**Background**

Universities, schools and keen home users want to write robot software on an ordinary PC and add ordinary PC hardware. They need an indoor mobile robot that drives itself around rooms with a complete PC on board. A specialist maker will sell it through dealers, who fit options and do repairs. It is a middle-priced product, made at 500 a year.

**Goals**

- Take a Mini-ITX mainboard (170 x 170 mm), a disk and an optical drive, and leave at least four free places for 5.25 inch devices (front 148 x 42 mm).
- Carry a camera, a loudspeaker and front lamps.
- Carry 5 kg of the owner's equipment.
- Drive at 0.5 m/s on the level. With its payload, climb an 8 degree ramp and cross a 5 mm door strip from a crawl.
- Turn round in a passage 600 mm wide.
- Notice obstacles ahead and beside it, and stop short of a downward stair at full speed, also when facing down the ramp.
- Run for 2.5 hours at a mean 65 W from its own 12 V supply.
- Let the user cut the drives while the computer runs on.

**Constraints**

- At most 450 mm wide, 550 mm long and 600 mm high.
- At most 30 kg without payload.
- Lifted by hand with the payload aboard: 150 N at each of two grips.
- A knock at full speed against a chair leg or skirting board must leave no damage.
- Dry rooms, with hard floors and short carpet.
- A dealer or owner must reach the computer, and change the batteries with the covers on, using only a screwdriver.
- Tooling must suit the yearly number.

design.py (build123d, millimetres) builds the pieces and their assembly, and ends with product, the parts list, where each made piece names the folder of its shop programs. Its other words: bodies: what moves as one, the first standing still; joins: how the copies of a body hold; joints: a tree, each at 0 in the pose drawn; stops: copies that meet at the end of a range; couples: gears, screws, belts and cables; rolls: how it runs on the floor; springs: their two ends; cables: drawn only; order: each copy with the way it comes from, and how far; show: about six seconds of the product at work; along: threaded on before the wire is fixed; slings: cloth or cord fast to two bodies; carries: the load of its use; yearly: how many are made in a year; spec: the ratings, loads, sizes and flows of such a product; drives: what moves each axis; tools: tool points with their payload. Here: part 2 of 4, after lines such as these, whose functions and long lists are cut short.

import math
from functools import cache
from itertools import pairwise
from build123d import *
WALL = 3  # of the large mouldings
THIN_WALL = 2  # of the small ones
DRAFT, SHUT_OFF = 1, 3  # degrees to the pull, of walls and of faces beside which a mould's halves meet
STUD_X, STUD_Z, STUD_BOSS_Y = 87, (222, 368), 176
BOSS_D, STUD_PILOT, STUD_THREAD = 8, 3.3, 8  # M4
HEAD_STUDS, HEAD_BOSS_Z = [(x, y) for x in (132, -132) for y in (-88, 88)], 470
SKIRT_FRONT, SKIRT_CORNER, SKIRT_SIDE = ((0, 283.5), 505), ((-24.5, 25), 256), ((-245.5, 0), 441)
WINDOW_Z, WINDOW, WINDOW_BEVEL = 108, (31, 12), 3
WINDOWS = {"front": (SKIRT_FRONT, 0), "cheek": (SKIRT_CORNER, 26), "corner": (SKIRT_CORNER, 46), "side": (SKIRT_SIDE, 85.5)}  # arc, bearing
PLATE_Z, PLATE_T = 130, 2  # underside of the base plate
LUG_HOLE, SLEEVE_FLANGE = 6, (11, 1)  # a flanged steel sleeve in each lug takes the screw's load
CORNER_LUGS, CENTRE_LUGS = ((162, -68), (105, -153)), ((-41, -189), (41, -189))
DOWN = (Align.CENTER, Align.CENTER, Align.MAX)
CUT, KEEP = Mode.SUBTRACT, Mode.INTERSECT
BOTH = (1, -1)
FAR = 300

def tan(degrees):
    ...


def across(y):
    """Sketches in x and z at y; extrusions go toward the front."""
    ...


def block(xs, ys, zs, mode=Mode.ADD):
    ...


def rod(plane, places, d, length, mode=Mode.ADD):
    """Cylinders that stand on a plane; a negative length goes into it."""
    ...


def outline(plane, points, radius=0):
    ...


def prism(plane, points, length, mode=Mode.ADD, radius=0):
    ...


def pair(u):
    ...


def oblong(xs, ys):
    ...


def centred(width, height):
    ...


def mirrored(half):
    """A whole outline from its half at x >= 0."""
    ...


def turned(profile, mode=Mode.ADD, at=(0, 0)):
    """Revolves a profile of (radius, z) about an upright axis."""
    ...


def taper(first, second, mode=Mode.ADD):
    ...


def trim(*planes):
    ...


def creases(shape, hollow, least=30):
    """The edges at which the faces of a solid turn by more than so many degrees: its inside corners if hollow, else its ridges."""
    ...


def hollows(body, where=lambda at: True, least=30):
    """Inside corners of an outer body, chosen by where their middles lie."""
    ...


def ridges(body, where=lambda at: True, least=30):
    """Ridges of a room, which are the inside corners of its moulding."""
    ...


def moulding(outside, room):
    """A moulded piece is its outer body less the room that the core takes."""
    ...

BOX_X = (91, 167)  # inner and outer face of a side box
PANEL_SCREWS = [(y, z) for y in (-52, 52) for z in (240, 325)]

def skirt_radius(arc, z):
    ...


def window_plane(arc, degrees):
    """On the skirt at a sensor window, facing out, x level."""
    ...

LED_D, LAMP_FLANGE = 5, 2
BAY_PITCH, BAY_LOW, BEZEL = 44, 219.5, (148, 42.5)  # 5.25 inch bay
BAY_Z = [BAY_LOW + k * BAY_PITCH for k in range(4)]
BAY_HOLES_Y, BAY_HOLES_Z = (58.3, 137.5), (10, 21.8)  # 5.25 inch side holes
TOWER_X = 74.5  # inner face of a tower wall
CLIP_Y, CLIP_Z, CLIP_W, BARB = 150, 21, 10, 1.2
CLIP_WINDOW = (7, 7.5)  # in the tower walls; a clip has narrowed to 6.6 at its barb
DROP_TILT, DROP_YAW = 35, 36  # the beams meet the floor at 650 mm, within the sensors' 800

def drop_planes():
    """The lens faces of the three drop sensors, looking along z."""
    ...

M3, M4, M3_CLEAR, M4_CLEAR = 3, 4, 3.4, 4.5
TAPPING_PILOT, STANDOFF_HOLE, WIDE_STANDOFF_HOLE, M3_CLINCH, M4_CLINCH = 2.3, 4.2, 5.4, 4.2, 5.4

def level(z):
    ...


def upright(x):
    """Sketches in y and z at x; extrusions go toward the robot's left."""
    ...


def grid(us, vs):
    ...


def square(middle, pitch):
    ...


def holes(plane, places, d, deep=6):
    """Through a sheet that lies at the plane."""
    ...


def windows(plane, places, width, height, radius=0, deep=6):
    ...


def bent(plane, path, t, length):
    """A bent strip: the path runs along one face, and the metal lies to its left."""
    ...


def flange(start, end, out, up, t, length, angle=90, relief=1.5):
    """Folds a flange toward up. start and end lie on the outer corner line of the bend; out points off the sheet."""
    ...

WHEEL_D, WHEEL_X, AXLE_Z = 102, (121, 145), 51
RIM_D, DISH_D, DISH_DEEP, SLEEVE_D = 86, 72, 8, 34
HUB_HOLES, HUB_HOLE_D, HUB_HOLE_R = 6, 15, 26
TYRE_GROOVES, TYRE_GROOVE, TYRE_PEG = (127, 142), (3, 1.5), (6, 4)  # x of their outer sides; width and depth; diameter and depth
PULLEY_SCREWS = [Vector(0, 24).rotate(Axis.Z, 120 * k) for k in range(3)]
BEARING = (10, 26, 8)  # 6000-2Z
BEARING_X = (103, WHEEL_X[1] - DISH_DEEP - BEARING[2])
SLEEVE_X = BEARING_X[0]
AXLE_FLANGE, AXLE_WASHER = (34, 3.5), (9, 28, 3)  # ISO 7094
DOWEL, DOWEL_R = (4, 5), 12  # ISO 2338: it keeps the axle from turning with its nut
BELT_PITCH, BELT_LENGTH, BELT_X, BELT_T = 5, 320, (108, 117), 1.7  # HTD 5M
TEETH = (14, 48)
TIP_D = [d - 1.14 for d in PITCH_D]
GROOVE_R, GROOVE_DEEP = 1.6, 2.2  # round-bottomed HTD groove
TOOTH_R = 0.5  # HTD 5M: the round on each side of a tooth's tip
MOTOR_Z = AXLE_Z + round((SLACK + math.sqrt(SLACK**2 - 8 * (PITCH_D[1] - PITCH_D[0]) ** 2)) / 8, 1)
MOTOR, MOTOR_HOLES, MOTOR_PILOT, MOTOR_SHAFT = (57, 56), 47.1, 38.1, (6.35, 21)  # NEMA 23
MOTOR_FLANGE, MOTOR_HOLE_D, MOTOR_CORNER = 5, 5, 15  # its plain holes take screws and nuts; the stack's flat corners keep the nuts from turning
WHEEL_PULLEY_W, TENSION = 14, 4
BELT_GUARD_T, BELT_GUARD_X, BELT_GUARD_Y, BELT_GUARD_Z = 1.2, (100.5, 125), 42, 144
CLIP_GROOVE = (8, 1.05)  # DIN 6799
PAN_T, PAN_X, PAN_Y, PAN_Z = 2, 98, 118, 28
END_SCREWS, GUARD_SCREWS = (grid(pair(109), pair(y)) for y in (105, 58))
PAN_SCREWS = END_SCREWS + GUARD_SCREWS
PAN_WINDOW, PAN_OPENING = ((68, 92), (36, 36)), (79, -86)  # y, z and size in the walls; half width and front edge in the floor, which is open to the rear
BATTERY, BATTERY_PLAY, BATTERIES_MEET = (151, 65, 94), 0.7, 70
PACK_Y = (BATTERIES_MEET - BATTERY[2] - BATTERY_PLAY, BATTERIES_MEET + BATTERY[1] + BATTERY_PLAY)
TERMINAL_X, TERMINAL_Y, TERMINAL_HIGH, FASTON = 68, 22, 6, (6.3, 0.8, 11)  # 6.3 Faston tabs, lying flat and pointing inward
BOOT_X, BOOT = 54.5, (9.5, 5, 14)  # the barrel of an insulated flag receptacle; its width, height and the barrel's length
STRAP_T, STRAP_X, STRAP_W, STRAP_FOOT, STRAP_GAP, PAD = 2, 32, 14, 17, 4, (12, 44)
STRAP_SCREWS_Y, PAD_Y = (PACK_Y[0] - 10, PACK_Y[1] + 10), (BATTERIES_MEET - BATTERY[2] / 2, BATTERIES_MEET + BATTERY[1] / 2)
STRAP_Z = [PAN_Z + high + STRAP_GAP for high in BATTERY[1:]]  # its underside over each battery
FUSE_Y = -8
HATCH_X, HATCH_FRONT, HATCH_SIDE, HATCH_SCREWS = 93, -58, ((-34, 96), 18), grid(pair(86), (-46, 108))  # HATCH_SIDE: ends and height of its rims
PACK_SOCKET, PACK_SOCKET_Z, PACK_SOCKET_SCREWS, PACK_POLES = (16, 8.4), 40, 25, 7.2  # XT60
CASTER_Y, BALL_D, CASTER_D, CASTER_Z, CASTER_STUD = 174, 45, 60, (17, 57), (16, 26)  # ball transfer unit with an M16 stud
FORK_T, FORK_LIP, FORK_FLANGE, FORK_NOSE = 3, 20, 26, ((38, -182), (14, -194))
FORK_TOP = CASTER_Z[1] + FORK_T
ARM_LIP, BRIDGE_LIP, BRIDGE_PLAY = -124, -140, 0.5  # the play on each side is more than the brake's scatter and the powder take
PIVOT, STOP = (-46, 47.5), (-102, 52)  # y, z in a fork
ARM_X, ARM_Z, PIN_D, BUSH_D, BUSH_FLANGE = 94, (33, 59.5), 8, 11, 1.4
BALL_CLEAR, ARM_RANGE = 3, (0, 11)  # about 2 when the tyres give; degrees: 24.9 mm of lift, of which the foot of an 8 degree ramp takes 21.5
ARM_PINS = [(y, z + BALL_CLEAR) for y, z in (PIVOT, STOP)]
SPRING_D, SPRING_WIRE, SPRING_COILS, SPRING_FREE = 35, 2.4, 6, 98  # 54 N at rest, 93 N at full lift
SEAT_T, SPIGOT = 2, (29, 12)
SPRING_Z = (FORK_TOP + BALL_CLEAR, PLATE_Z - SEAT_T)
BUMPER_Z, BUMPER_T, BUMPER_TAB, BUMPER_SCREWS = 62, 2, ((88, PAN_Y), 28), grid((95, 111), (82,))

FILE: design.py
BUMPER_INSIDE, BUMPER_WINDOW = ((44, 196), (PAN_X, 162), (PAN_X, 88), (168, 88)), ((116, 102), (158, 102), (152, 120), (128, 144), (116, 136))
STRIP_GAP, STRIP_NOSE, STRIP_LIP = 0.4, 6, (4, 2)  # to the skirt; rubber in front of the rail's edge; depth and thickness of its lips
PLATE_TOP = PLATE_Z + PLATE_T
PLATE_EDGE = ((26, 199), (55, 196), (103, 173), (126, 156), (163, 118), (170, 60), (174, 0))
RANGER, RANGER_HOLES, RANGER_SUNK = (29.5, 13, 13.5), 37, 5.7  # Sharp GP2 series
LEAD_HOLE, RANGER_LEAD_HOLES = 14, [(27, -150), *((sx * x, y) for x, y in ((62, -166), (135, -56)) for sx in BOTH)]  # a three-pole plug passes their grommets
PACK_LEAD_HOLE = (44, -68)
LEAD_HOLES = [*RANGER_LEAD_HOLES, PACK_LEAD_HOLE]
BOARD, BOARD_T, BOARD_HOLES, STANDOFF = (100, 80), 1.6, (92, 72), 8
CONTROLLER_AT, IO_AT = (0, 82), (0, -88)
# The controller's sockets stand along its front edge, clear of the fan floor and within reach between the bays.
CONTROLLER_PLUGS = {name: (x, -34) for name, x in {"left motor": 34, "link": 18.3, "power": -0.2, "usb": -14.7, "fan": -24.3, "right motor": -34}.items()}
IO_PLUGS = {
    **{f"skirt sensor {k}": (x, -34) for k, x in enumerate((0, 11, -11, 22, -22), 1)},
    **{f"drop sensor {k}": (x, -24) for k, x in enumerate((31, 41, 21), 1)},
    **{f"rear drop sensor {k}": (x, 34) for k, x in enumerate((-24, -34, -14), 1)},
    "left lamps": (34, -34), "right lamps": (-34, -34), "spot": (21, 34), "power": (33, 34), "link": (0, 34), "usb feed": (-44, 10), "speaker": (-26, 0), "camera": (-26, 20),
}
RAIL_X, RAIL_Y, RAIL_SCREWS = 167.5, 62, grid((156,), (-42, 0, 42))

# ---------------------------------------------------------------- tower, deck and boxes
TOWER_T, TOWER_Y, TOWER_TOP = 1.2, (42, 160), 393.8
FOOT_SCREWS, POSTS, DRIVER_HOLE = grid((85,), (68, 124)), grid((84,), (54, 137)), 9
BAY_TABS_Y, BAY_TAB = (75, 119), (20, 7)
TRAY_PLAY = 0.3  # on each side of what slides in between the tower walls; their outer bends lead it in
TRAY_X = TOWER_X - TRAY_PLAY
FLOOR_T, FLOOR_Y, FLOOR_Z, FLOOR_SCREWS = 1.5, (54, 156), 172, ((60, 185), (113, 185))
WALL_PORT, PORT_SIZE = (78, 154), (54, 24)  # y, z of the cable hole in each tower wall; the 20-pin ATX plug passes its grommet
FAN, FAN_HOLES, FAN_Y = (80, 25), 71.5, 102
POST, DECK_T = 20, 2
DECK_Z = TOWER_TOP + TOWER_T + POST
DECK_TOP = DECK_Z + DECK_T
DECK_X, DECK_Y, DECK_NOSE = 157, 107, (95, 161)
DECK_STANDOFFS = grid(pair(60), (-36, 0, 72, 108))  # for the user's boards
HANDLE, HANDLE_BAR, HANDLE_X = (148, 48), 9, (135, 155)
HANDLE_THREAD, HANDLE_DRILLED = 12, 14.5
HANDLE_SCREWS = grid((144,), pair((HANDLE[0] - HANDLE_BAR) / 2))
SOCKET_HOLE, SOCKET_SCREWS, STUD_BALL, BALL_SUNK = 10, 22, 6, 4.6
BOX_T, LID_T, BOX_Y, BOX_Z = 1.2, 1.2, 107, (177, 378)  # an ATX port shield takes a wall of 0.94 to 1.32
HINGE, HINGE_Y, HINGE_SCREWS = (169.5, 175), 95, (-78, 0, 78)  # x, z
LEAF_X, LEAF_Z = 158, 164  # the rows of screws in its leaves
LID_SCREWS = grid((97,), pair(60))
VENT, VENT_PITCH = 8.5, 12
BRACKET_T, BRACKET_X, BRACKET_Y, BRACKET_LOW = 1.5, (119, 140), 153, 263
BRACKET_MID = sum(BRACKET_X) / 2
BRACKET_SCREWS = (98, 254)  # y on top of the box, z on its end
ROCKER, ROCKER_Z, JACK_Z, BUTTON_Z, LAMP_BUTTON_D = (11, 28), (346, 301), (350, 290), (312, 295), 8
JACK_D = (8, 10)  # threads of the adapter's jack and the charger's
LATCH_Z, LATCH_D, LATCH_SLOT, LATCH_SCREWS = 405, 12, (15, 7), grid((149,), pair(6))
TETHER_AT = (108, 223)  # x, z on the ends of a box
GROMMET_HOLE, END_PORT, FLOOR_PORTS = 16, (BRACKET_MID, 358), grid((134,), pair(70))
ITX_EDGE, ITX_TOP = -103.5, 360  # Mini-ITX, 170 x 170
ITX_HOLES = [(ITX_EDGE + y, ITX_TOP - z) for y, z in ((10.16, 6.35), (33.02, 163.83), (165.1, 6.35), (165.1, 163.83))]
SHIELD = (44.45, 158.75)  # ATX port shield: it begins 2.24 under the board and 7.52 from the first hole
SHIELD_AT = (BOX_X[1] - STANDOFF + 2.24 - SHIELD[0] / 2, ITX_HOLES[0][1] - 7.52 - SHIELD[1] / 2)
BOX_FAN, BOX_FAN_HOLES, BOX_FAN_AT = (50, 10), 40, (127.2, 0)  # in the floor of the computer's box
BOX_FAN_SCREWS, BOX_FAN_BORE = square(BOX_FAN_AT, (BOX_FAN_HOLES, BOX_FAN_HOLES)), 3.4  # 4.2 tapping screws cut their thread in its plain holes
SUPPLY, SUPPLY_Z, SUPPLY_HOLES = (160, 45), (238, 312), (152, 37)
CHANGEOVER, CHANGEOVER_AT, CHANGEOVER_HOLES = (60, 26), (-22, 354), 52
JACK_FUSES = grid((26,), (362, 346))  # y, z: the adapter's and the charger's
CARRIER_T, DROP_FLOOR, DRIVE_FLOOR = 1.5, 9.5, 12
DISK, DISK_HOLES, OPTICAL, OPTICAL_FEET = (70, 100, 9.5), (61.7, 76.6), (128, 129, 12.7), (112, 70)
DISK_Y, OPTICAL_Y = -112, -123
SPEAKER, SPEAKER_GRILLE = (98, 56, 50), 54  # it stays under the floor of the next bay
SPEAKER_AT, SPEAKER_Y, SPEAKER_SCREWS = (-20, 234), -112, 50
CAMERA, CAMERA_R, SPOT, SPOT_D, SPOT_NECK = (54, -96, 492), 29, (50, 445), 46, 11
PEDESTAL = ((14, 94), (-130, -60), 458)
INSERT_CORNER_R = (THIN_WALL + 0.5) / 2  # half its wall
INSERT_SCREWS, CAMERA_LEAD = ((POSTS[1][0], -POSTS[1][1]), (24, -150)), (40, -78)
CAMERA_SLOT = (20, 12)  # a USB A plug passes it


def bumper_screws():
    return [(sy * y, z) for y, z in BUMPER_SCREWS for sy in BOTH]


def make_base_pan():
    """Carries the axles, motors, casters and batteries."""
    top = MOTOR_Z + 34
    with BuildPart() as pan:
        bent(across(PAN_Y), [(-PAN_X, top), (-PAN_X, PAN_Z), (PAN_X, PAN_Z), (PAN_X, top)], PAN_T, 2 * PAN_Y)
        for sx in BOTH:
            wall = upright(sx * (PAN_X - 1))
            for sy in BOTH:
                block((sx * 90, sx * 100), (sy * 34, sy * PAN_Y), (PLATE_Z - 2 * PAN_T, top), CUT)
                flange(*((sx * (PAN_X - PAN_T), sy * y, PLATE_Z) for y in (44, PAN_Y)), (0, 0, 1), (sx, 0, 0), PAN_T, 22)
            windows(wall, [(0, MOTOR_Z)], MOTOR_PILOT + 0.4, MOTOR_PILOT + 0.4 + TENSION, 20)
            windows(wall, square((0, MOTOR_Z), (MOTOR_HOLES, MOTOR_HOLES)), M4_CLEAR, M4_CLEAR + TENSION, 3)
            windows(wall, grid(pair(PAN_WINDOW[0][0]), PAN_WINDOW[0][1:]), *PAN_WINDOW[1], 6)
            holes(wall, [(0, AXLE_Z)], 8.2)
            holes(wall, [(0, AXLE_Z + DOWEL_R)], DOWEL[0] + 0.3)
            holes(wall, ARM_PINS, 6.2)
            holes(wall, bumper_screws(), M4_CLINCH)
            holes(wall, [(-y, z) for y, z in (PIVOT, STOP)], M4_CLEAR)
        holes(level(PLATE_Z), PAN_SCREWS, M4_CLINCH)
        holes(level(PAN_Z), HATCH_SCREWS, M4_CLINCH)
        block(pair(PAN_OPENING[0]), (PAN_OPENING[1], PAN_Y), (PAN_Z, PAN_Z + PAN_T), CUT)  # the pack passes it, and air comes in ahead of the hatch
    return pan.part


def ranger_planes():
    """The lens faces behind the skirt's windows, by name and side."""
    for name, (arc, degrees) in WINDOWS.items():
        for sx in BOTH[: 1 + (degrees > 0)]:
            (x, y), radius = arc
            yield name, window_plane(((sx * x, y), radius), sx * degrees).offset(-RANGER_SUNK)


def skirt_screws():
    return [*((sx * x, sy * y) for x, y in CORNER_LUGS for sx in BOTH for sy in BOTH), *((x, sy * y) for x, y in CENTRE_LUGS for sy in BOTH)]


def all_round(places):
    return [(sx * x, sy * y) for x, y in places for sx in BOTH for sy in BOTH]


def make_base_plate():
    """Carries skirt, tower and hinge rails; the rangers sit on its tabs."""
    with BuildPart() as plate:
        half = [*((x, -y) for x, y in PLATE_EDGE), *reversed(PLATE_EDGE[:-1])]
        prism(level(PLATE_Z), mirrored(half), PLATE_T)
        for _, lens in ranger_planes():
            seat = lens.offset(-RANGER[2])
            flange(*(seat.from_local_coords((u, PLATE_TOP - WINDOW_Z)) for u in pair(23.5)), seat.z_dir, (0, 0, -1), PLATE_T, PLATE_TOP - WINDOW_Z + 7)
            holes(seat, grid(pair(RANGER_HOLES / 2), (0,)), M3)
        top = level(PLATE_TOP)
        windows(top, grid(pair(69.5), (0,)), 107, 76, 4)  # motors and belts: a motor slides inward and lifts out
        windows(top, [(61, PAD_Y[1])], 22, 63, 4)  # over the insulated terminals of the upright battery
        holes(top, LEAD_HOLES, LEAD_HOLE)
        holes(top, [(0, -CASTER_Y)], M3_CLEAR)
        holes(top, PAN_SCREWS, M4_CLEAR)
        holes(top, [*skirt_screws(), *all_round(FOOT_SCREWS), *((sx * x, y) for x, y in RAIL_SCREWS for sx in BOTH)], M4_CLINCH)
        holes(top, square(CONTROLLER_AT, BOARD_HOLES), STANDOFF_HOLE)
    return plate.part


def make_battery_strap():
    """Steps over both batteries, and carries the fuse of one."""
    (front, rear), (low, high), step = PACK_Y, STRAP_Z, BATTERIES_MEET - BATTERY_PLAY
    path = [(front - STRAP_FOOT, PAN_Z), (front, PAN_Z), (front, low), (step, low), (step, high), (rear, high), (rear, PAN_Z), (rear + STRAP_FOOT, PAN_Z)]
    with BuildPart() as strap:
        bent(upright(-STRAP_W / 2), path, STRAP_T, STRAP_W)
        holes(level(PAN_Z), grid((0,), STRAP_SCREWS_Y), M4_CLINCH)
        holes(level(low), [(0, FUSE_Y)], M3)
    return strap.part


def make_battery_hatch():
    """The tray of the battery pack, screwed under the pan. The socket sits in its front tab."""
    z, (ends, high), side, rear = PAN_Z - PAN_T, HATCH_SIDE, BATTERY[0] / 2 + BATTERY_PLAY + PAN_T, PACK_Y[1] + STRAP_FOOT
    with BuildPart() as hatch:
        prism(level(z), mirrored([(HATCH_X, HATCH_FRONT), (HATCH_X, PAN_Y), (side, PACK_Y[1]), (STRAP_X + STRAP_W / 2, rear), (STRAP_X - STRAP_W / 2, rear), (12, PACK_Y[1] + 4)]), PAN_T, radius=3)
        for sx in BOTH:
            flange(*((sx * side, y, z) for y in ends), (sx, 0, 0), (0, 0, 1), PAN_T, high)
        flange(*((x, HATCH_FRONT, z) for x in pair(19)), (0, -1, 0), (0, 0, 1), PAN_T, PACK_SOCKET_Z + 9 - z)
        windows(across(HATCH_FRONT), [(0, PACK_SOCKET_Z)], *(size + 0.4 for size in PACK_SOCKET))
        holes(across(HATCH_FRONT), grid(pair(PACK_SOCKET_SCREWS / 2), (PACK_SOCKET_Z,)), M3)
        holes(level(z), [*HATCH_SCREWS, *grid(pair(STRAP_X), STRAP_SCREWS_Y)], M4_CLEAR)
        for y, deep in zip(PAD_Y, BATTERY[:0:-1]):  # the batteries' vents breathe here
            windows(level(z), [(0, y)], 110, deep - 34, 8)
    return hatch.part


def knee(inset):
    """The left half of the skirt's plan just above its knee, so far inside its wall."""
    with BuildSketch() as plan:
        Polygon(*oblong((BUMPER_INSIDE[0][0], FAR), pair(FAR)), align=None)
        for arc, sides in ((SKIRT_FRONT, BOTH), (SKIRT_CORNER, BOTH), (SKIRT_SIDE, (1,))):
            for sy in sides:
                with Locations((arc[0][0], sy * arc[0][1])):
                    Circle(round(skirt_radius(arc, BUMPER_Z) - WALL - inset, 1), mode=KEEP)
    return plan.sketch


def make_bumper_rail():
    """Runs round one side inside the skirt, from caster to caster; a tab at each end of the pan holds it."""
    ends, high = BUMPER_TAB
    with BuildPart() as rail:
        extrude(level(BUMPER_Z) * knee(STRIP_GAP + STRIP_NOSE), BUMPER_T, dir=(0, 0, 1))
        half = [(0, BUMPER_INSIDE[0][1]), *BUMPER_INSIDE]
        prism(level(BUMPER_Z), [*half, *((x, -y) for x, y in reversed(half))], BUMPER_T, CUT)
        for sy in BOTH:
            flange(*((PAN_X, sy * y, BUMPER_Z) for y in ends), (-1, 0, 0), (0, 0, 1), BUMPER_T, high)
            prism(level(BUMPER_Z), [(x, sy * y) for x, y in BUMPER_WINDOW], BUMPER_T, CUT, radius=4)
            holes(level(BUMPER_Z), [(CORNER_LUGS[1][0], sy * CORNER_LUGS[1][1])], DRIVER_HOLE)
        holes(upright(PAN_X), bumper_screws(), M4_CLEAR)
    return rail.part


def make_bumper_strip():
    deep, lip = STRIP_LIP
    with BuildPart() as strip:
        extrude(level(BUMPER_Z - lip) * knee(STRIP_GAP), BUMPER_T + 2 * lip, dir=(0, 0, 1))
        extrude(level(BUMPER_Z - lip) * knee(STRIP_GAP + STRIP_NOSE + deep), BUMPER_T + 2 * lip, dir=(0, 0, 1), mode=CUT)
        extrude(level(BUMPER_Z) * knee(STRIP_GAP + STRIP_NOSE), BUMPER_T, dir=(0, 0, 1), mode=CUT)
    return strip.part


def make_belt_guard():
    """Covers the motor pulley and the belt; the slack leads of a box lie on it."""
    t, (inner, outer), top, foot = BELT_GUARD_T, BELT_GUARD_X, BELT_GUARD_Z, GUARD_SCREWS[1][1] + 7
    half = [(BELT_GUARD_Y, top), (BELT_GUARD_Y, PLATE_TOP), (foot, PLATE_TOP)]
    with BuildPart() as guard:
        bent(upright(inner), [*((-y, z) for y, z in half[::-1]), *half], t, outer - inner - 2 * t)
        flange(*((outer, y, top + t) for y in pair(BELT_GUARD_Y - 2 * t)), (1, 0, 0), (0, 0, -1), t, top - PLATE_TOP, relief=0)
        holes(level(PLATE_TOP), GUARD_SCREWS, M4_CLEAR)
    return guard.part


def caster_fork(half, lip):
    """A plate over the ball, stiffened by an upright lip behind it, with two legs that reach back along the pan's walls."""
    t, (low, high), top, lead_in = FORK_T, ARM_Z, FORK_TOP, 4
    back, tail, waist = lip - 2 * t, PIVOT[0] + 12, top - 2 * t - 0.5
    front = back - FORK_FLANGE
    prism(level(CASTER_Z[1]), mirrored([(half - 2 * t, back), (half - 2 * t, front), *FORK_NOSE]), t)
    flange(*((x, lip, CASTER_Z[1]) for x in pair(half - 5.5 * t)), (0, 1, 0), (0, 0, 1), t, FORK_LIP, relief=0)
    for sx in BOTH:
        flange((sx * half, front, top), (sx * half, back, top), (sx, 0, 0), (0, 0, -1), t, top - low, relief=0)
        leg = [(back, low), (tail - lead_in, low), (tail, low + lead_in), (tail, high - lead_in), (tail - lead_in, high), (lip, high), (lip, waist), (back, waist)]
        prism(upright(sx * half - (sx > 0) * t), leg, t)
    holes(level(top), [(0, -CASTER_Y)], CASTER_STUD[0] + 0.5)


def make_caster_arm():
    high, low = (Vector(PIVOT) + (Vector(STOP) - Vector(PIVOT)).rotate(Axis.Z, a) for a in ARM_RANGE)
    with BuildPart() as arm:
        caster_fork(ARM_X, ARM_LIP)
        for sx in BOTH:
            holes(upright(sx * ARM_X), [PIVOT], BUSH_D)
            windows(upright(sx * ARM_X), [(low + high) / 2], PIN_D + 1.5, high.Y - low.Y + PIN_D + 0.1, PIN_D)
    return arm.part


def make_caster_bridge():
    """Holds the rear ball; drawn facing front, and turned half round in the robot.
    Only the free ends of its legs lie in the pan: they slide in with play, and their screws spring them out against its walls."""
    half = PAN_X - PAN_T - BRIDGE_PLAY
    with BuildPart() as bridge:
        caster_fork(half, BRIDGE_LIP)
        for sx in BOTH:
            holes(upright(sx * (half - 1)), (PIVOT, STOP), M4_CLINCH)
    return bridge.part


def revolved(profile):
    with BuildPart() as piece:
        turned(profile)
    return piece.part


BUSH_PROFILE = [(PIN_D / 2 + 0.025, 0), (7.5, 0), (7.5, BUSH_FLANGE), (BUSH_D / 2 + 0.02, BUSH_FLANGE), (BUSH_D / 2 + 0.02, 4.2), (BUSH_D / 2 - 0.3, 4.7), (PIN_D / 2 + 0.025, 4.7)]
SEAT_PROFILE = [
    (TAPPING_PILOT / 2, 0), (SPRING_D / 2 + 1, 0), (SPRING_D / 2 + 1, SEAT_T), (SPIGOT[0] / 2, SEAT_T), (SPIGOT[0] / 2, SPIGOT[1] - 5),
    (SPIGOT[0] / 2 - 2.5, SPIGOT[1]), (TAPPING_PILOT / 2, SPIGOT[1])]


def make_pivot_bush():
    return revolved(BUSH_PROFILE)


def make_spring_seat():
    return revolved(SEAT_PROFILE)


def make_caster_spring():
    return revolved(oblong((SPRING_D / 2 - SPRING_WIRE, SPRING_D / 2), (0, SPRING_Z[1] - SPRING_Z[0])))


# The round pieces of the drive lie along z, and z is the distance from the robot's middle.
JOURNAL, AXLE_THREAD = BEARING[0] / 2 - 0.005, (PAN_X - 17, PAN_X - 1.9)
GROOVE_X = BEARING_X[1] + BEARING[2] + 0.2
AXLE_END = GROOVE_X + CLIP_GROOVE[1] + 2.5
AXLE_PROFILE = [
    (0, AXLE_THREAD[0]), (3.2, AXLE_THREAD[0]), (4, AXLE_THREAD[0] + 0.8), (4, PAN_X), (AXLE_FLANGE[0] / 2, PAN_X),
    (AXLE_FLANGE[0] / 2, PAN_X + AXLE_FLANGE[1]), (6.5, PAN_X + AXLE_FLANGE[1]), (6.5, BEARING_X[0]),
    (JOURNAL, BEARING_X[0]), (JOURNAL, GROOVE_X), (CLIP_GROOVE[0] / 2, GROOVE_X), (CLIP_GROOVE[0] / 2, GROOVE_X + CLIP_GROOVE[1]), (JOURNAL, GROOVE_X + CLIP_GROOVE[1]),
    (JOURNAL, AXLE_END - 0.6), (JOURNAL - 0.6, AXLE_END), (0, AXLE_END)]
DISH_X, SEAT_R = WHEEL_X[1] - DISH_DEEP, BEARING[1] / 2 - 0.008
SHOULDER_X = (BEARING_X[0] + BEARING[2], BEARING_X[1])  # between the outer rings: it locates the wheel both ways
HUB_PROFILE = [
    (SEAT_R + 0.5, SLEEVE_X), (SLEEVE_D / 2 - 0.6, SLEEVE_X), (SLEEVE_D / 2 - 0.02, SLEEVE_X + 0.6), (SLEEVE_D / 2 - 0.02, WHEEL_X[0]), (RIM_D / 2, WHEEL_X[0]), (RIM_D / 2, WHEEL_X[1]),
    (DISH_D / 2 + 3, WHEEL_X[1]), (DISH_D / 2, DISH_X), (SEAT_R + 0.5, DISH_X), (SEAT_R, DISH_X - 0.5),
    (SEAT_R, SHOULDER_X[1]), (11, SHOULDER_X[1]), (11, SHOULDER_X[0]), (SEAT_R, SHOULDER_X[0]), (SEAT_R, SLEEVE_X + 0.5)]
PULLEY_X = (WHEEL_X[0] - WHEEL_PULLEY_W, WHEEL_X[0])
PULLEY_PROFILE = [(SLEEVE_D / 2, PULLEY_X[0]), (TIP_D[1] / 2, PULLEY_X[0]), (TIP_D[1] / 2, PULLEY_X[1]), (SLEEVE_D / 2 + 0.6, PULLEY_X[1]), (SLEEVE_D / 2, PULLEY_X[1] - 0.6)]
HUB_HOLE_PLACES = [Vector(HUB_HOLE_R, 0).rotate(Axis.Z, 360 / HUB_HOLES * k) for k in range(HUB_HOLES)]
TYRE_PEGS = [Plane(way * RIM_D / 2 + (0, 0, sum(WHEEL_X) / 2), z_dir=way) for way in (p.normalized().rotate(Axis.Z, 180 / HUB_HOLES) for p in HUB_HOLE_PLACES)]


def make_stub_axle():
    with BuildPart() as axle:
        turned(AXLE_PROFILE)
        rod(level(PAN_X), [(-DOWEL_R, 0)], DOWEL[0], AXLE_FLANGE[1], CUT)
    return axle.part


def tyre_keys(mode):
    """Two grooves and a ring of drilled pockets in the rim, which the tyre fills: they hold it sideways and drive it."""
    (wide, deep), (d, sunk) = TYRE_GROOVE, TYRE_PEG
    for x in TYRE_GROOVES:
        turned(oblong((RIM_D / 2 - deep, RIM_D / 2 + 1), (x - wide, x)), mode)
    for plane in TYRE_PEGS:
        rod(plane.offset(1), [(0, 0)], d, -sunk - 1, mode)
        with Locations(plane.offset(-sunk)):
            Cone(0, d / 2, 0.3 * d, align=DOWN, mode=mode)


def make_wheel_hub():
    with BuildPart() as hub:
        turned(HUB_PROFILE)
        tyre_keys(CUT)
        rod(level(WHEEL_X[0]), HUB_HOLE_PLACES, HUB_HOLE_D, 30, CUT)
        rod(level(WHEEL_X[0]), PULLEY_SCREWS, M4, 30, CUT)
    return hub.part


def tyre_body():
    """Crowned tread."""
    inner, outer = WHEEL_X[0] + 1, WHEEL_X[1] - 1
    with BuildPart() as body:
        with BuildSketch(Plane.XZ):
            with BuildLine():
                Polyline((WHEEL_D / 2 - 4, inner), (0, inner), (0, outer), (WHEEL_D / 2 - 4, outer))
                ThreePointArc((WHEEL_D / 2 - 4, inner), (WHEEL_D / 2, (inner + outer) / 2), (WHEEL_D / 2 - 4, outer))
            make_face()
        revolve(axis=Axis.Z)
    return body.part


def make_tyre():
    with BuildPart() as tyre:
        add(tyre_body())
        rod(level(WHEEL_X[0]), [(0, 0)], RIM_D, 30, CUT)
        tyre_keys(Mode.ADD)
    return tyre.part


def belt_grooves(k, z, width):
    with BuildSketch(level(z)) as grooves, PolarLocations(TIP_D[k] / 2 - GROOVE_DEEP + 3, TEETH[k]):
        SlotOverall(6, 2 * GROOVE_R)
    extrude(grooves.sketch, width, mode=CUT)


def make_wheel_pulley():
    with BuildPart() as pulley:
        turned(PULLEY_PROFILE)
        belt_grooves(1, PULLEY_X[0], WHEEL_PULLEY_W)
        fillet(creases(pulley.part, hollow=False).filter_by(Axis.Z), TOOTH_R)
        rod(level(PULLEY_X[0]), PULLEY_SCREWS, M4_CLEAR, WHEEL_PULLEY_W, CUT)
    return pulley.part


def make_hinge_rail():
    with BuildPart() as rail:
        bent(across(RAIL_Y), [(RAIL_X - 22, PLATE_TOP), (RAIL_X, PLATE_TOP), (RAIL_X, HINGE[1] - 3)], PAN_T, 2 * RAIL_Y)
        prism(upright(RAIL_X - PAN_T), mirrored([(RAIL_Y, 142), (HINGE_Y, 155), (HINGE_Y, HINGE[1] - 3)]), PAN_T)
        holes(level(PLATE_TOP), RAIL_SCREWS, M4_CLEAR)
        holes(upright(RAIL_X), grid(HINGE_SCREWS, (LEAF_Z,)), M3_CLINCH)
    return rail.part


def plain_wall(sy):
    """The left wall of the front (sy = -1) or rear bays; turned half round it is the right wall of the others."""
    t, (inner, outer) = TOWER_T, TOWER_Y
    web = upright(TOWER_X)
    with BuildPart() as wall:
        prism(web, oblong((sy * (inner + 2 * t), sy * (outer - 2 * t)), (PLATE_TOP + 2 * t, TOWER_TOP - 2 * t)), t)
        for y, way, zs, length in ((outer, sy, (204, TOWER_TOP - 2 * t), 20.5), (inner, -sy, (PLATE_TOP + 8, 386), 12)):
            flange(*((TOWER_X, sy * y, z) for z in zs), (0, way, 0), (1, 0, 0), t, length, relief=0)
        for z, way, d in ((PLATE_TOP, -1, M4_CLEAR), (TOWER_TOP, 1, DRIVER_HOLE)):
            flange(*((TOWER_X, sy * y, z) for y in (inner + 5, outer - 5)), (0, 0, way), (1, 0, 0), t, 18, relief=0)
            holes(level(z), [(x, sy * y) for x, y in FOOT_SCREWS], d)
        holes(level(TOWER_TOP), [(x, sy * y) for x, y in POSTS], M4_CLINCH)
        holes(across(sy * outer), grid((STUD_X,), STUD_Z), SOCKET_HOLE + 2.5)
        holes(across(sy * outer), [(STUD_X, z + u) for z in STUD_Z for u in pair(SOCKET_SCREWS / 2)], TAPPING_PILOT)
        holes(web, [(sy * y, bay + z) for y in BAY_HOLES_Y for bay in BAY_Z for z in BAY_HOLES_Z], M3_CLEAR)
        holes(web, [(sy * y, z) for y, z in FLOOR_SCREWS], M3_CLEAR)
        windows(web, [(sy * WALL_PORT[0], WALL_PORT[1])], *PORT_SIZE, PORT_SIZE[1])
        windows(web, [(sy * (CLIP_Y + 0.1 - CLIP_WINDOW[0] / 2), bay + CLIP_Z) for bay in BAY_Z], *CLIP_WINDOW)
    return wall.part


def bay_tabs(sy):
    """The roots of the lanced tabs, on which the devices slide in."""
    return [(sy * y, bay - 0.3 - TOWER_T / 2) for y, bay in grid(BAY_TABS_Y, BAY_Z)]


def tower_wall(sy):
    t, (wide, long) = TOWER_T, BAY_TAB
    with BuildPart() as wall:
        add(plain_wall(sy))
        windows(upright(TOWER_X), [(y, z + long / 2) for y, z in bay_tabs(sy)], wide, long)
        with Locations(*((TOWER_X + t / 2, y, z) for y, z in bay_tabs(sy))):
            Box(long, wide, t, align=(Align.MAX, Align.CENTER, Align.CENTER))
            Cylinder(t / 2, wide, rotation=(90, 0, 0))
    return wall.part


def make_tower_wall_a():
    return tower_wall(-1)


def make_tower_wall_b():
    return tower_wall(1)


def make_socket_plate():
    """Holds a socket for a shell's stud on the flange of a tower wall."""
    with BuildPart() as plate:
        prism(level(0), centred(15, SOCKET_SCREWS + 10), DECK_T, radius=2)
        holes(level(0), [(0, 0)], SOCKET_HOLE)
        holes(level(0), grid((0,), pair(SOCKET_SCREWS / 2)), M3_CLEAR)
    return plate.part


def tray(ys, z, top, t):
    """A floor with two flanges, which its screws spring out against the tower walls."""
    bent(across(max(ys)), [(-TRAY_X, top), (-TRAY_X, z), (TRAY_X, z), (TRAY_X, top)], t, abs(ys[1] - ys[0]))


def side_holes(places, d=M3):
    for sx in BOTH:
        holes(upright(sx * TRAY_X), places, d)


def tower_floor(sy):
    tray([sy * y for y in FLOOR_Y], FLOOR_Z, FLOOR_Z + 20, FLOOR_T)
    prism(level(FLOOR_Z), mirrored([(60, sy * 150), (60, sy * 156), (50, sy * 180)]), FLOOR_T)
    side_holes([(sy * y, z) for y, z in FLOOR_SCREWS], M3_CLINCH)


def make_board_floor():
    with BuildPart() as floor:
        tower_floor(-1)
        block(pair(BOARD[0] / 2 + 3), (-FLOOR_Y[0], IO_AT[1] + BOARD[1] / 2 + 3), (FLOOR_Z, FLOOR_Z + FLOOR_T))
        holes(level(FLOOR_Z), square(IO_AT, BOARD_HOLES), STANDOFF_HOLE)
        windows(level(FLOOR_Z), [(0, -150)], 96, 24, 6)
    return floor.part


def make_fan_floor():
    with BuildPart() as floor:
        tower_floor(1)
        holes(level(FLOOR_Z), [(0, FAN_Y)], FAN[0] - 4)
        holes(level(FLOOR_Z), square((0, FAN_Y), (FAN_HOLES, FAN_HOLES)), M3)
    return floor.part


def make_drop_sensor_carrier():
    """In the top bay at each end; z = 0 is the bottom of the bay."""
    with BuildPart() as carrier:
        tray((-143, -50), DROP_FLOOR, 29, CARRIER_T)
        side_holes([(-y, BAY_HOLES_Z[1]) for y in BAY_HOLES_Y])
        seats = [lens.offset(-RANGER[2]) for lens in drop_planes()]
        roots = [[seat.from_local_coords((u, (DROP_FLOOR - seat.origin.Z) / seat.y_dir.Z)) for u in pair(22.5)] for seat in seats]
        edge = [(round(p.X, 1), round(p.Y, 1)) for p in (roots[0][1], *roots[1])]
        prism(level(DROP_FLOOR), mirrored([*edge, (edge[2][0], -140)]), CARRIER_T)
        for seat, root in zip(seats, roots):
            out = Vector(seat.z_dir.X, seat.z_dir.Y).normalized()
            flange(*root, out, (0, 0, 1), CARRIER_T, (seat.origin.Z - DROP_FLOOR) / seat.y_dir.Z + 5, 90 - DROP_TILT, relief=1.2)
            holes(seat, grid(pair(RANGER_HOLES / 2), (0,)), M3)
        windows(level(DROP_FLOOR), [(0, -96)], 120, 76, 8)
    return carrier.part


def make_drive_carrier():
    """In the lowest rear bay: the optical drive on top, the disk beneath."""
    with BuildPart() as carrier:
        tray((-176, -50), DRIVE_FLOOR, 29, CARRIER_T)
        side_holes([(-y, BAY_HOLES_Z[1]) for y in BAY_HOLES_Y])
        holes(level(DRIVE_FLOOR), square((0, DISK_Y), DISK_HOLES), M3_CLEAR)
        holes(level(DRIVE_FLOOR), square((0, OPTICAL_Y), OPTICAL_FEET), M3_CLEAR)
    return carrier.part


def make_speaker_bracket():
    back = SPEAKER_Y + CARRIER_T
    with BuildPart() as bracket:
        bent(level(3), [(TRAY_X, -145), (TRAY_X, back), (-TRAY_X, back), (-TRAY_X, -145)], CARRIER_T, 30)
        side_holes([(-BAY_HOLES_Y[1], z) for z in BAY_HOLES_Z])
        holes(across(back), [(SPEAKER_AT[0] + u, SPEAKER_AT[1] - BAY_LOW) for u in pair(SPEAKER_SCREWS / 2)], M3_CLEAR)
        windows(across(back), [(46, 18)], 38, 18, 5)
    return bracket.part


def make_tower_roof():
    with BuildPart() as roof:
        prism(level(TOWER_TOP), centred(186, 292), TOWER_T, radius=4)
        holes(level(TOWER_TOP), all_round(POSTS), M4_CLEAR)
        windows(level(TOWER_TOP), grid((0,), pair(70)), 130, 100, 22)
    return roof.part


def make_deck():
    (nose_x, nose_y), edge = DECK_NOSE, DECK_X - 2 * DECK_T
    with BuildPart() as deck:
        half = [(nose_x - 10, -nose_y), (nose_x, 10 - nose_y), (nose_x, -DECK_Y - 6), (nose_x + 6, -DECK_Y), (edge, -DECK_Y)]
        prism(level(DECK_Z), mirrored([*half, *((x, -y) for x, y in reversed(half))]), DECK_T)
        for sx in BOTH:
            flange(*((sx * DECK_X, y, DECK_TOP) for y in pair(DECK_Y)), (sx, 0, 0), (0, 0, -1), DECK_T, 21, relief=0)
            windows(upright(sx * DECK_X), [(0, LATCH_Z)], *LATCH_SLOT, LATCH_SLOT[1])
        top = level(DECK_TOP)
        holes(top, [*all_round(POSTS), *all_round(HANDLE_SCREWS[:1])], M4_CLEAR)
        holes(top, INSERT_SCREWS[1:], M4)
        holes(top, HEAD_STUDS, SOCKET_HOLE)
        holes(top, DECK_STANDOFFS, STANDOFF_HOLE)
        windows(top, [(0, 40)], 80, 36, 18)
        windows(top, [(42, -84)], 40, 36, 10)
    return deck.part

def make_handle():
    """Stands on z = 0, its length along y."""
    (length, high), thick = HANDLE, HANDLE_X[1] - HANDLE_X[0]
    with BuildPart() as handle:
        with BuildSketch(upright(HANDLE_X[0])) as frame:
            Rectangle(length, high, align=(Align.CENTER, Align.MIN))
            Rectangle(length - 2 * HANDLE_BAR, high - HANDLE_BAR, align=(Align.CENTER, Align.MIN), mode=CUT)
            fillet(frame.vertices().filter_by(lambda v: v.Y > 0), 3)
        extrude(amount=thick)
        rod(level(0), HANDLE_SCREWS, M4, HANDLE_THREAD, CUT)
        rod(level(0), HANDLE_SCREWS, STUD_PILOT, HANDLE_DRILLED, CUT)
    return handle.part


def vent_field(middle, columns, rows):
    return [(middle[0] + (i - (columns - 1) / 2) * VENT_PITCH, middle[1] + (j - (rows - 1) / 2) * VENT_PITCH) for i in range(columns) for j in range(rows)]


def side_box(bracket_ends):
    """A tray, open toward the tower; drawn on the robot's left."""
    t, (inner, outer), (low, high) = BOX_T, BOX_X, BOX_Z
    prism(upright(outer - t), oblong(pair(BOX_Y - 2 * t), (low + 2 * t, high - 2 * t)), t)
    for sy in BOTH:
        flange(*((outer, sy * BOX_Y, z) for z in (low + 2.2 * t, high - 2.2 * t)), (0, sy, 0), (-1, 0, 0), t, outer - inner, relief=0)
        holes(across(sy * BOX_Y), [TETHER_AT], TAPPING_PILOT)
    for z, way in ((low, -1), (high, 1)):
        flange(*((outer, y, z) for y in pair(BOX_Y - 2.2 * t)), (0, 0, way), (-1, 0, 0), t, outer - inner, relief=0)
        holes(level(z), LID_SCREWS, M3_CLEAR)
    for sy in bracket_ends:
        end = across(sy * BOX_Y)
        windows(end, vent_field((131, 303), 5, 6), VENT, VENT)
        holes(end, [END_PORT], GROMMET_HOLE)
        holes(end, [(BRACKET_MID, BRACKET_SCREWS[1])], TAPPING_PILOT)
        holes(level(high), [(BRACKET_MID, sy * BRACKET_SCREWS[0])], TAPPING_PILOT)
    windows(level(high), [(x, y) for x, y in vent_field((127, 0), 4, 14) if x < 140 or abs(y) > 20], VENT, VENT)
    holes(level(high), LATCH_SCREWS, TAPPING_PILOT)
    holes(level(low), grid((LEAF_X,), HINGE_SCREWS), TAPPING_PILOT)
    windows(level(low), FLOOR_PORTS, *PORT_SIZE[::-1], PORT_SIZE[1])
    holes(upright(outer), PANEL_SCREWS, M3_CLEAR)


SUPPLY_SCREWS = [p for z in SUPPLY_Z for p in square((0, z), SUPPLY_HOLES)]
SUPPLY_SCREWS += [(CHANGEOVER_AT[0] + y, CHANGEOVER_AT[1]) for y in pair(CHANGEOVER_HOLES / 2)]


def make_power_box():
    with BuildPart() as box:
        side_box(BOTH)
        holes(upright(BOX_X[1]), SUPPLY_SCREWS, STANDOFF_HOLE)
        holes(upright(BOX_X[1]), JACK_FUSES, TAPPING_PILOT)
    return box.part


def make_computer_box():
    """Turned half round in the robot, so that the ports face the rear. Air is blown in through its floor and leaves at the top."""
    with BuildPart() as box:
        side_box((1,))
        holes(upright(BOX_X[1]), ITX_HOLES, WIDE_STANDOFF_HOLE)
        windows(across(-BOX_Y), [SHIELD_AT], *SHIELD)
        for x, length in zip(range(-18, 19, 6), (26, 32, 44, 46, 44, 32, 26)):
            windows(level(BOX_Z[0]), [(BOX_FAN_AT[0] + x, BOX_FAN_AT[1])], 4.2, length, 3)
        holes(level(BOX_Z[0]), BOX_FAN_SCREWS, M4_CLEAR)
    return box.part


def make_box_lid():
    half, low, high = BOX_Y - BOX_T - 0.5, BOX_Z[0] + BOX_T, BOX_Z[1] - BOX_T
    with BuildPart() as lid:
        bent(across(half), [(BOX_X[0] + 11, high), (BOX_X[0], high), (BOX_X[0], low), (BOX_X[0] + 11, low)], LID_T, 2 * half)
        for z in (low, high):
            holes(level(z), LID_SCREWS, TAPPING_PILOT)
    return lid.part


def end_bracket():
    """Stands off the end of a box, and brings its switches up behind a door."""
    t = BRACKET_T
    path = [(6 - BRACKET_SCREWS[0], BOX_Z[1] + t), (-BRACKET_Y, BOX_Z[1] + t), (-BRACKET_Y, BRACKET_LOW), (-BOX_Y - t, BRACKET_LOW), (-BOX_Y - t, BRACKET_SCREWS[1] - 6)]
    bent(upright(BRACKET_X[0]), path, t, BRACKET_X[1] - BRACKET_X[0])
    holes(level(BOX_Z[1]), [(BRACKET_MID, -BRACKET_SCREWS[0])], M3_CLEAR)
    holes(across(-BOX_Y), [(BRACKET_MID, BRACKET_SCREWS[1])], M3_CLEAR)
    return across(-BRACKET_Y)


def make_power_switch_bracket():
    with BuildPart() as bracket:
        windows(end_bracket(), grid((BRACKET_MID,), ROCKER_Z), *ROCKER)
    return bracket.part


def make_computer_switch_bracket():
    with BuildPart() as bracket:
        face = end_bracket()
        windows(face, [(BRACKET_MID, ROCKER_Z[0])], *ROCKER)
        holes(face, grid((BRACKET_MID,), BUTTON_Z), LAMP_BUTTON_D)
    return bracket.part


def make_jack_bracket():
    with BuildPart() as bracket:
        face = end_bracket()
        for z, d in zip(JACK_Z, JACK_D):
            holes(face, [(BRACKET_MID, z)], d + 0.2)
    return bracket.part


def make_latch_tab():
    outer = DECK_X + BRACKET_T
    with BuildPart() as tab:
        bent(across(12), [(143, BOX_Z[1]), (outer, BOX_Z[1]), (outer, LATCH_Z + 9)], BRACKET_T, 24)
        holes(upright(DECK_X), [(0, LATCH_Z)], LATCH_D)
        holes(level(BOX_Z[1]), LATCH_SCREWS, M3_CLEAR)
    return tab.part


# ---------------------------------------------------------------- ball studs: z = 0 is the face of the boss
STUD_HEX, STUD_NECK = 7, 2.1
SHELL_STUD_REACH = STUD_BOSS_Y - TOWER_Y[1] + BALL_SUNK
HEAD_STUD_REACH = HEAD_BOSS_Z - DECK_Z + BALL_SUNK


def stud_profile(ball_z):
    return [(0, -STUD_THREAD), (1.5, -STUD_THREAD), (2, 0.5 - STUD_THREAD), (2, 0), (4.1, 0), (4.1, ball_z - 9), (STUD_NECK, ball_z - 6), (STUD_NECK, ball_z), (0, ball_z)]


def ball_stud(ball_z):
    with BuildPart() as stud:
        with BuildSketch(level(-STUD_THREAD)):
            RegularPolygon(STUD_HEX / 2, 6, major_radius=False)
        extrude(amount=STUD_THREAD + ball_z)
        turned(stud_profile(ball_z), KEEP)
        with Locations((0, 0, ball_z)):
            Sphere(STUD_BALL / 2)
    return stud.part


def make_shell_stud():
    return ball_stud(SHELL_STUD_REACH)


def make_head_stud():
    return ball_stud(HEAD_STUD_REACH)


# ---------------------------------------------------------------- head insert
def pedestal(wall):
    xs, ys, top = PEDESTAL
    ends = [(z, wall + (z - DECK_TOP) * tan(DRAFT)) for z in (DECK_TOP - wall, top - wall)]
    taper(*(outline(level(z), oblong((xs[0] + less, xs[1] - less), (ys[0] + less, ys[1] - less))) for z, less in ends))


def spot_plane():
    rise = SPOT[1] - DECK_TOP
    return Plane((SPOT[0], PEDESTAL[1][0] + rise * tan(DRAFT), SPOT[1]), x_dir=(1, 0, 0), z_dir=(0, -1, tan(DRAFT)))


@cache
def insert_outside():
    (left, right), (front, back), top = PEDESTAL
    with BuildPart() as body:
        pedestal(0)
        walls = []
        for z, less in ((top - 1, 0.8), (518, 1.4)):  # the niche round the camera
            x0, x1, y1, w, c = left + less, right - less, back - less, 4.6 - 2 * less, 9 - 2 * less
            walls.append(outline(level(z), [(x0, front + 2 * less), (x0 + w, front + 2 * less), (x0 + w, y1 - c), (x0 + c, y1 - w), (x1 - c, y1 - w), (x1 - w, y1 - c), (x1 - w, -84 + less), (x1, -84 + less), (x1, y1 - 6), (x1 - 6, y1), (x0 + 6, y1), (x0, y1 - 6)]))
        taper(*walls)
        fillet(hollows(body, lambda at: at.Z > top + 1), 2 * INSERT_CORNER_R)
        fillet(hollows(body, lambda at: left + 2 < at.X < right - 2 and at.Y < back - 2).filter_by(lambda edge: edge.length > 10), INSERT_CORNER_R)
        trim(Plane((0, front, 485), z_dir=(0, -1, 0.7)))
        prism(level(DECK_TOP), oblong((left + 1, right - 1), (-160, front + 1)), THIN_WALL)
        fillet(hollows(body, lambda at: at.Z < top - 1).sort_by(SortBy.LENGTH)[-1], INSERT_CORNER_R)
        holes(level(DECK_TOP), INSERT_SCREWS, M4_CLEAR)
        holes(level(top), [CAMERA[:2]], M4_CLEAR)
        with BuildSketch(level(top - 4)) as slot, Locations(CAMERA_LEAD):
            SlotOverall(*CAMERA_SLOT)
        extrude(slot.sketch, 5, taper=-2 * DRAFT, mode=CUT)
    return body.part


@cache
def insert_room():
    with BuildPart() as body:
        pedestal(THIN_WALL + 0.5)
        fillet(ridges(body, lambda at: at.Z > DECK_TOP), INSERT_CORNER_R)
    return body.part


def make_head_insert():
    with BuildPart() as insert:
        moulding(insert_outside(), insert_room())
        holes(spot_plane(), [(0, 0)], SPOT_NECK, 8)
    return insert.part


SPOT_PROFILE = [(2.55, -4), (SPOT_NECK / 2 - 0.4, -4), (SPOT_NECK / 2 - 0.05, -3.5), (SPOT_NECK / 2 - 0.05, 0), (10, 0), (19, 9), (SPOT_D / 2, 16), (SPOT_D / 2, 21), (SPOT_D / 2 - 1.5, 21), (18, 11), (16, 11), (7, 2), (2.55, 2)]


def make_spot_reflector():
    return revolved(SPOT_PROFILE)


def bare_board():
    with BuildPart() as board:
        prism(Plane.XY, centred(*BOARD), BOARD_T)
        holes(Plane.XY, square((0, 0), BOARD_HOLES), 3.2)
    return board.part


def make_motor_controller():
    return bare_board()


def make_io_board():
    return bare_board()


# ---------------------------------------------------------------- bought parts
SCREW_KINDS = {  # name: standard, shank, length, head across, head high
    "Screw M3": ("ISO7045 M3x6", 3, 6, 5.6, 2.4),
    "Fan screw": ("ISO7045 M3x30", 3, 30, 5.6, 2.4),
    "Screw M4": ("ISO7380 M4x8", 4, 8, 7.6, 2.2),
    "Pack screw": ("ISO7045 M4x8", 4, 8, 8, 3.1),  # cross recess: the batteries are changed with a screwdriver
    "Handle screw": ("ISO7380 M4x12", 4, 12, 7.6, 2.2),
    "Disk screw": ("ISO7045 M3x4", 3, 4, 5.6, 2.4),
    "Motor screw, thread lock": ("ISO7380 M4x12", 4, 12, 7.6, 2.2),
    "Skirt screw": ("ISO7380 M4x10", 4, 10, 7.6, 2.2),
    "Box fan screw": ("TAPPING 4.2x9.5", 4.2, 9.5, 8, 3.5),
    "Pulley screw, thread lock": ("ISO4762 M4x25", 4, 25, 7, 4),
    "Tapping screw": ("TAPPING 2.9x6.5", 2.9, 6.5, 5.5, 2.4),
    "Panel screw": ("TAPPING 2.9x9.5", 2.9, 9.5, 5.5, 2.4),
}
PIN_SHOULDER, PIN_THREAD = 6, 11
TAB_PITCH, POLE_X, DISK_THREAD = 8, 3, 3.5
GUARD_T = 1.6
FUSE_HOLDER, FUSE_FOOT = (34, 14, 16), 3
OPTICAL_LIFT = 4
# The mainboard's ports: shape, x and z from the middle of their shield, size.
PORTS = [*(("round", 12, z, 7) for z in (57, 43, 29)), *(("round", 11, z, 9) for z in (13, -3)), *(("round", x, -67, 12) for x in (-7, 10))]
PORTS += [("square", x, z, size) for x, z, size in ((-8, -43, (9, 19)), (10, -43, (9, 19)), (-11, -21, (7, 14)), (-2, -21, (7, 14)), (11, -21, (13, 15)))]
PORTS = [(shape, SHIELD_AT[0] + x, SHIELD_AT[1] + z, size) for shape, x, z, size in PORTS]
DONGLE_AT = PORTS[-3][1:3]


def make_screw(kind):
    _, d, length, head, high = SCREW_KINDS[kind]
    return revolved([(0, -length), (0.38 * d, -length), (d / 2, 0.12 * d - length), (d / 2, 0), (head / 2, 0), (head / 2, 0.45 * high), (0.3 * head, high), (d / 4, high), (0, 0.4 * high)])


def hexagon(z, flats, high, mode=Mode.ADD):
    with BuildSketch(level(z)) as sketch:
        RegularPolygon(flats / 2, 6, major_radius=False)
    extrude(sketch.sketch, high, mode=mode)


def make_nut(d, flats, high, collar=0):
    with BuildPart() as nut:
        hexagon(0, flats, high)
        if collar:
            rod(level(high), [(0, 0)], 0.9 * flats, collar)
        rod(level(0), [(0, 0)], d, high + collar, CUT)
    return nut.part


def make_ring(bore, outside, width):
    return revolved(oblong((bore / 2, outside / 2), (0, width)))


def make_clinch_nut(d, shank, body):
    return revolved([(d / 2, -0.9), (shank / 2, -0.9), (shank / 2, 0), (body / 2, 0), (body / 2, d / 2), (d / 2, d / 2)])


def make_set_screw():
    return revolved(oblong((0, 2), (-5, 0)))


def make_e_clip():
    with BuildPart() as clip:
        turned(oblong((CLIP_GROOVE[0] / 2, 8), (0, 1)))
        prism(level(0), [(0, -3.3), (2.3, -3.3), (8, -5), (8, 5), (2.3, 3.3), (0, 3.3)], 1, CUT)
    return clip.part


def make_shoulder_screw():
    r = PIN_D / 2 - 0.01
    return revolved([(0, -PIN_SHOULDER - PIN_THREAD), (3, -PIN_SHOULDER - PIN_THREAD), (3, -PIN_SHOULDER), (r, -PIN_SHOULDER), (r, 0), (6.5, 0), (6.5, 5.5), (2, 5.5), (2, 2), (0, 2)])


def make_post():
    with BuildPart() as post:
        hexagon(0, 7, POST)
        rod(level(0), [(0, 0)], M4, -6)
        rod(level(POST), [(0, 0)], M4, -10, CUT)
    return post.part


def make_caster_housing():
    r, (low, high), (stud, length), cap = CASTER_D / 2, CASTER_Z, CASTER_STUD, 10
    end = high + length
    with BuildPart() as housing:
        turned([(0, low), (r - 1, low), (r, low + 1), (r, low + cap), (r - 0.5, low + cap), (r - 0.5, high), (stud / 2, high), (stud / 2, end - 1.5), (stud / 2 - 1.5, end), (0, end)])
        with Locations((0, 0, BALL_D / 2)):
            Sphere(BALL_D / 2 + 0.1, mode=CUT)
        with Locations(level(low)), PolarLocations(r - 4.5, 4, start_angle=45):  # the screws of the retaining ring
            Cylinder(2.5, 1.5, align=DOWN)
        hexagon(end - 6, 8, 6, CUT)  # a key holds it while the nut is tightened
    return housing.part


def make_lug_sleeve():
    (flange_d, flange_t), r = SLEEVE_FLANGE, LUG_HOLE / 2 + 0.02
    return revolved([(2.15, flange_t), (flange_d / 2, flange_t), (flange_d / 2, 0), (r, 0), (r, 0.4 - WALL), (r - 0.4, -WALL), (2.15, -WALL)])


def make_dowel():
    r, length = DOWEL[0] / 2, DOWEL[1]
    return revolved([(0, 0), (r - 0.4, 0), (r, 0.4), (r, length - 0.4), (r - 0.4, length), (0, length)])


def make_ball():
    with BuildPart() as ball:
        Sphere(BALL_D / 2)
    return ball.part


def make_motor_stator():
    side, length = MOTOR
    with BuildPart() as stator:
        prism(level(-MOTOR_FLANGE), centred(side, side), MOTOR_FLANGE, radius=5)
        with BuildSketch(level(-length)) as stack:
            Rectangle(side, side)
            chamfer(stack.vertices(), MOTOR_CORNER)
        extrude(amount=length - MOTOR_FLANGE)
        rod(level(0), [(0, 0)], MOTOR_PILOT, 1.6)
        block((-side / 2 - 6, -side / 2), pair(8), (3 - length, 12 - length))  # socket
        rod(level(0), square((0, 0), (MOTOR_HOLES, MOTOR_HOLES)), MOTOR_HOLE_D, -MOTOR_FLANGE, CUT)
        rod(level(2), [(0, 0)], MOTOR_SHAFT[0] + 0.1, -length + 2, CUT)
        rod(level(-8), [(0, 0)], 38.1, 16 - length, CUT)
    return stator.part


def make_motor_rotor():
    d, out = MOTOR_SHAFT
    with BuildPart() as rotor:
        rod(level(5 - MOTOR[1]), [(0, 0)], d, MOTOR[1] - 5 + out)
        rod(level(-8.1), [(0, 0)], 37.6, 16.2 - MOTOR[1])
        block((-d, 0.5 - d / 2), pair(d), (4, out), CUT)
    return rotor.part


MOTOR_FACE = PAN_X - PAN_T
SET_SCREW_X = 103


def make_motor_pulley():
    start, end = BELT_X[0] - 0.5, BELT_X[1] + 0.5
    with BuildPart() as pulley:
        rod(level(start), [(0, 0)], TIP_D[0], end - start)
        belt_grooves(0, start, end - start)
        for z in (start - 1, end):
            rod(level(z), [(0, 0)], 26, 1)
        rod(level(start - 1), [(0, 0)], 17, -7)
        rod(level(PAN_X), [(0, 0)], MOTOR_SHAFT[0], 30, CUT)
        rod(upright(0), [(0, SET_SCREW_X)], M4, -10, CUT)
    return pulley.part


def make_belt():
    lean = math.degrees(math.asin((TIP_D[1] - TIP_D[0]) / 2 / (MOTOR_Z - AXLE_Z)))
    with BuildPart() as belt:
        for grow, mode in ((BELT_T, Mode.ADD), (0.02, CUT)):
            with BuildSketch(upright(BELT_X[0])):
                with BuildLine():
                    ends = []
                    for z, d, middle in ((MOTOR_Z, TIP_D[0], 90), (AXLE_Z, TIP_D[1], -90)):
                        ends.append([Vector(0, z) + Vector(d / 2 + grow, 0).rotate(Axis.Z, a) for a in (lean, middle, 180 - lean)])
                        ThreePointArc(*ends[-1])
                    for k in (0, 2):
                        Line(ends[0][k], ends[1][k])
                make_face()
            extrude(amount=BELT_X[1] - BELT_X[0], mode=mode)
    return belt.part


def make_battery():
    (wide, thick, long), top = FASTON, BATTERY[2] + TERMINAL_HIGH
    with BuildPart() as battery:
        prism(level(0), centred(*BATTERY[:2]), BATTERY[2], radius=3)
        for y in pair(TERMINAL_Y):
            block((TERMINAL_X - thick, TERMINAL_X), (y - wide / 2, y + wide / 2), (BATTERY[2], top))
            block((TERMINAL_X - long, TERMINAL_X), (y - wide / 2, y + wide / 2), (top - thick, top))
    return battery.part


def make_terminal_boot():
    """A flag receptacle in its insulating housing, whose hood covers the root of the tab too; z = 0 is the battery's lid."""
    (wide, thick, long), (across_tab, high, barrel), middle = FASTON, BOOT, TERMINAL_HIGH - FASTON[1] / 2
    with BuildPart() as boot:
        block((BOOT_X, TERMINAL_X + 1), pair(across_tab / 2), (middle - high / 2, middle + high / 2))
        rod(across(barrel / 2), [(BOOT_X, middle)], high - 0.4, barrel)
        block((TERMINAL_X - long, TERMINAL_X + 1), pair(wide / 2 - 0.02), (TERMINAL_HIGH - thick, TERMINAL_HIGH), CUT)
        block((TERMINAL_X - thick - 0.5, TERMINAL_X + 1), pair(wide / 2 + 0.2), (0, middle), CUT)
    return boot.part


def keyed(z, less, length, mode=Mode.ADD):
    """The section of the pack's socket and plug: two corners are cut off, so that they mate one way only."""
    (a, b), key = (size / 2 - less for size in PACK_SOCKET), 2.4
    prism(level(z), [(-a, -b), (a - key, -b), (a, key - b), (a, b - key), (a - key, b), (-a, b)], length, mode)


def make_pack_socket():
    """Its flange lies on z = 0; the live contacts are sunk in it."""
    with BuildPart() as socket:
        prism(level(0), centred(PACK_SOCKET_SCREWS + 9, 12), 2, radius=3)
        keyed(-12, 0, 12)
        keyed(-6, 1, 8, CUT)
        holes(level(0), grid(pair(PACK_SOCKET_SCREWS / 2), (0,)), 3.2)
    return socket.part


def make_pack_plug():
    with BuildPart() as plug:
        keyed(-5.8, 0.98, 7.8)
        keyed(2, 0, 12)
    return plug.part


def make_fuse_holder():
    length, width, high = FUSE_HOLDER
    with BuildPart() as holder:
        prism(level(0), oblong(pair(width / 2), (-5, 8)), FUSE_FOOT, radius=2)
        prism(level(0), oblong(pair(width / 2), (5, 5 + length)), high, radius=2)
        holes(level(0), [(0, 0)], M3_CLEAR)
    return holder.part


def make_ranger():
    width, high, deep = RANGER
    with BuildPart() as ranger:
        block(pair(width / 2), pair(high / 2), (-deep, -7.2))
        block(pair(width / 2), pair(4.2), (-7.2, 0))
        prism(level(-deep), centred(44.5, 7.5), 1.5, radius=3)
        block(pair(5), (high / 2, high / 2 + 4), (-deep, -8.5))  # socket
        holes(level(-deep), grid(pair(RANGER_HOLES / 2), (0,)), 3.2)
        rod(level(0), grid(pair(10), (0,)), 6.5, -0.8, CUT)
    return ranger.part


def make_led():
    with BuildPart() as led:
        turned([(0, 0), (2.9, 0), (2.9, 1), (LED_D / 2, 1), (LED_D / 2, 6.1), (0, 6.1)])
        with Locations((0, 0, 6.1)):
            Sphere(LED_D / 2)
        block(pair(1.5), pair(0.25), (-4, 0))
    return led.part


def make_ball_socket():
    """Rubber, in a sheet that ends at z = 0; its throat closes behind the ball."""
    t, r, neck = DECK_T, SOCKET_HOLE / 2, BALL_SUNK - 6
    with BuildPart() as socket:
        turned([(STUD_NECK + (neck + t + 1.5) * 2 / 3, -t - 1.5), (r + 1.5, -t - 1.5), (r + 1.5, -t), (r, -t), (r, 0), (r + 1, 0), (r - 0.5, 9.5), (0, 9.5), (0, BALL_SUNK), (STUD_NECK, BALL_SUNK), (STUD_NECK, neck)])
        with Locations((0, 0, BALL_SUNK)):
            Sphere(STUD_BALL / 2, mode=CUT)
    return socket.part
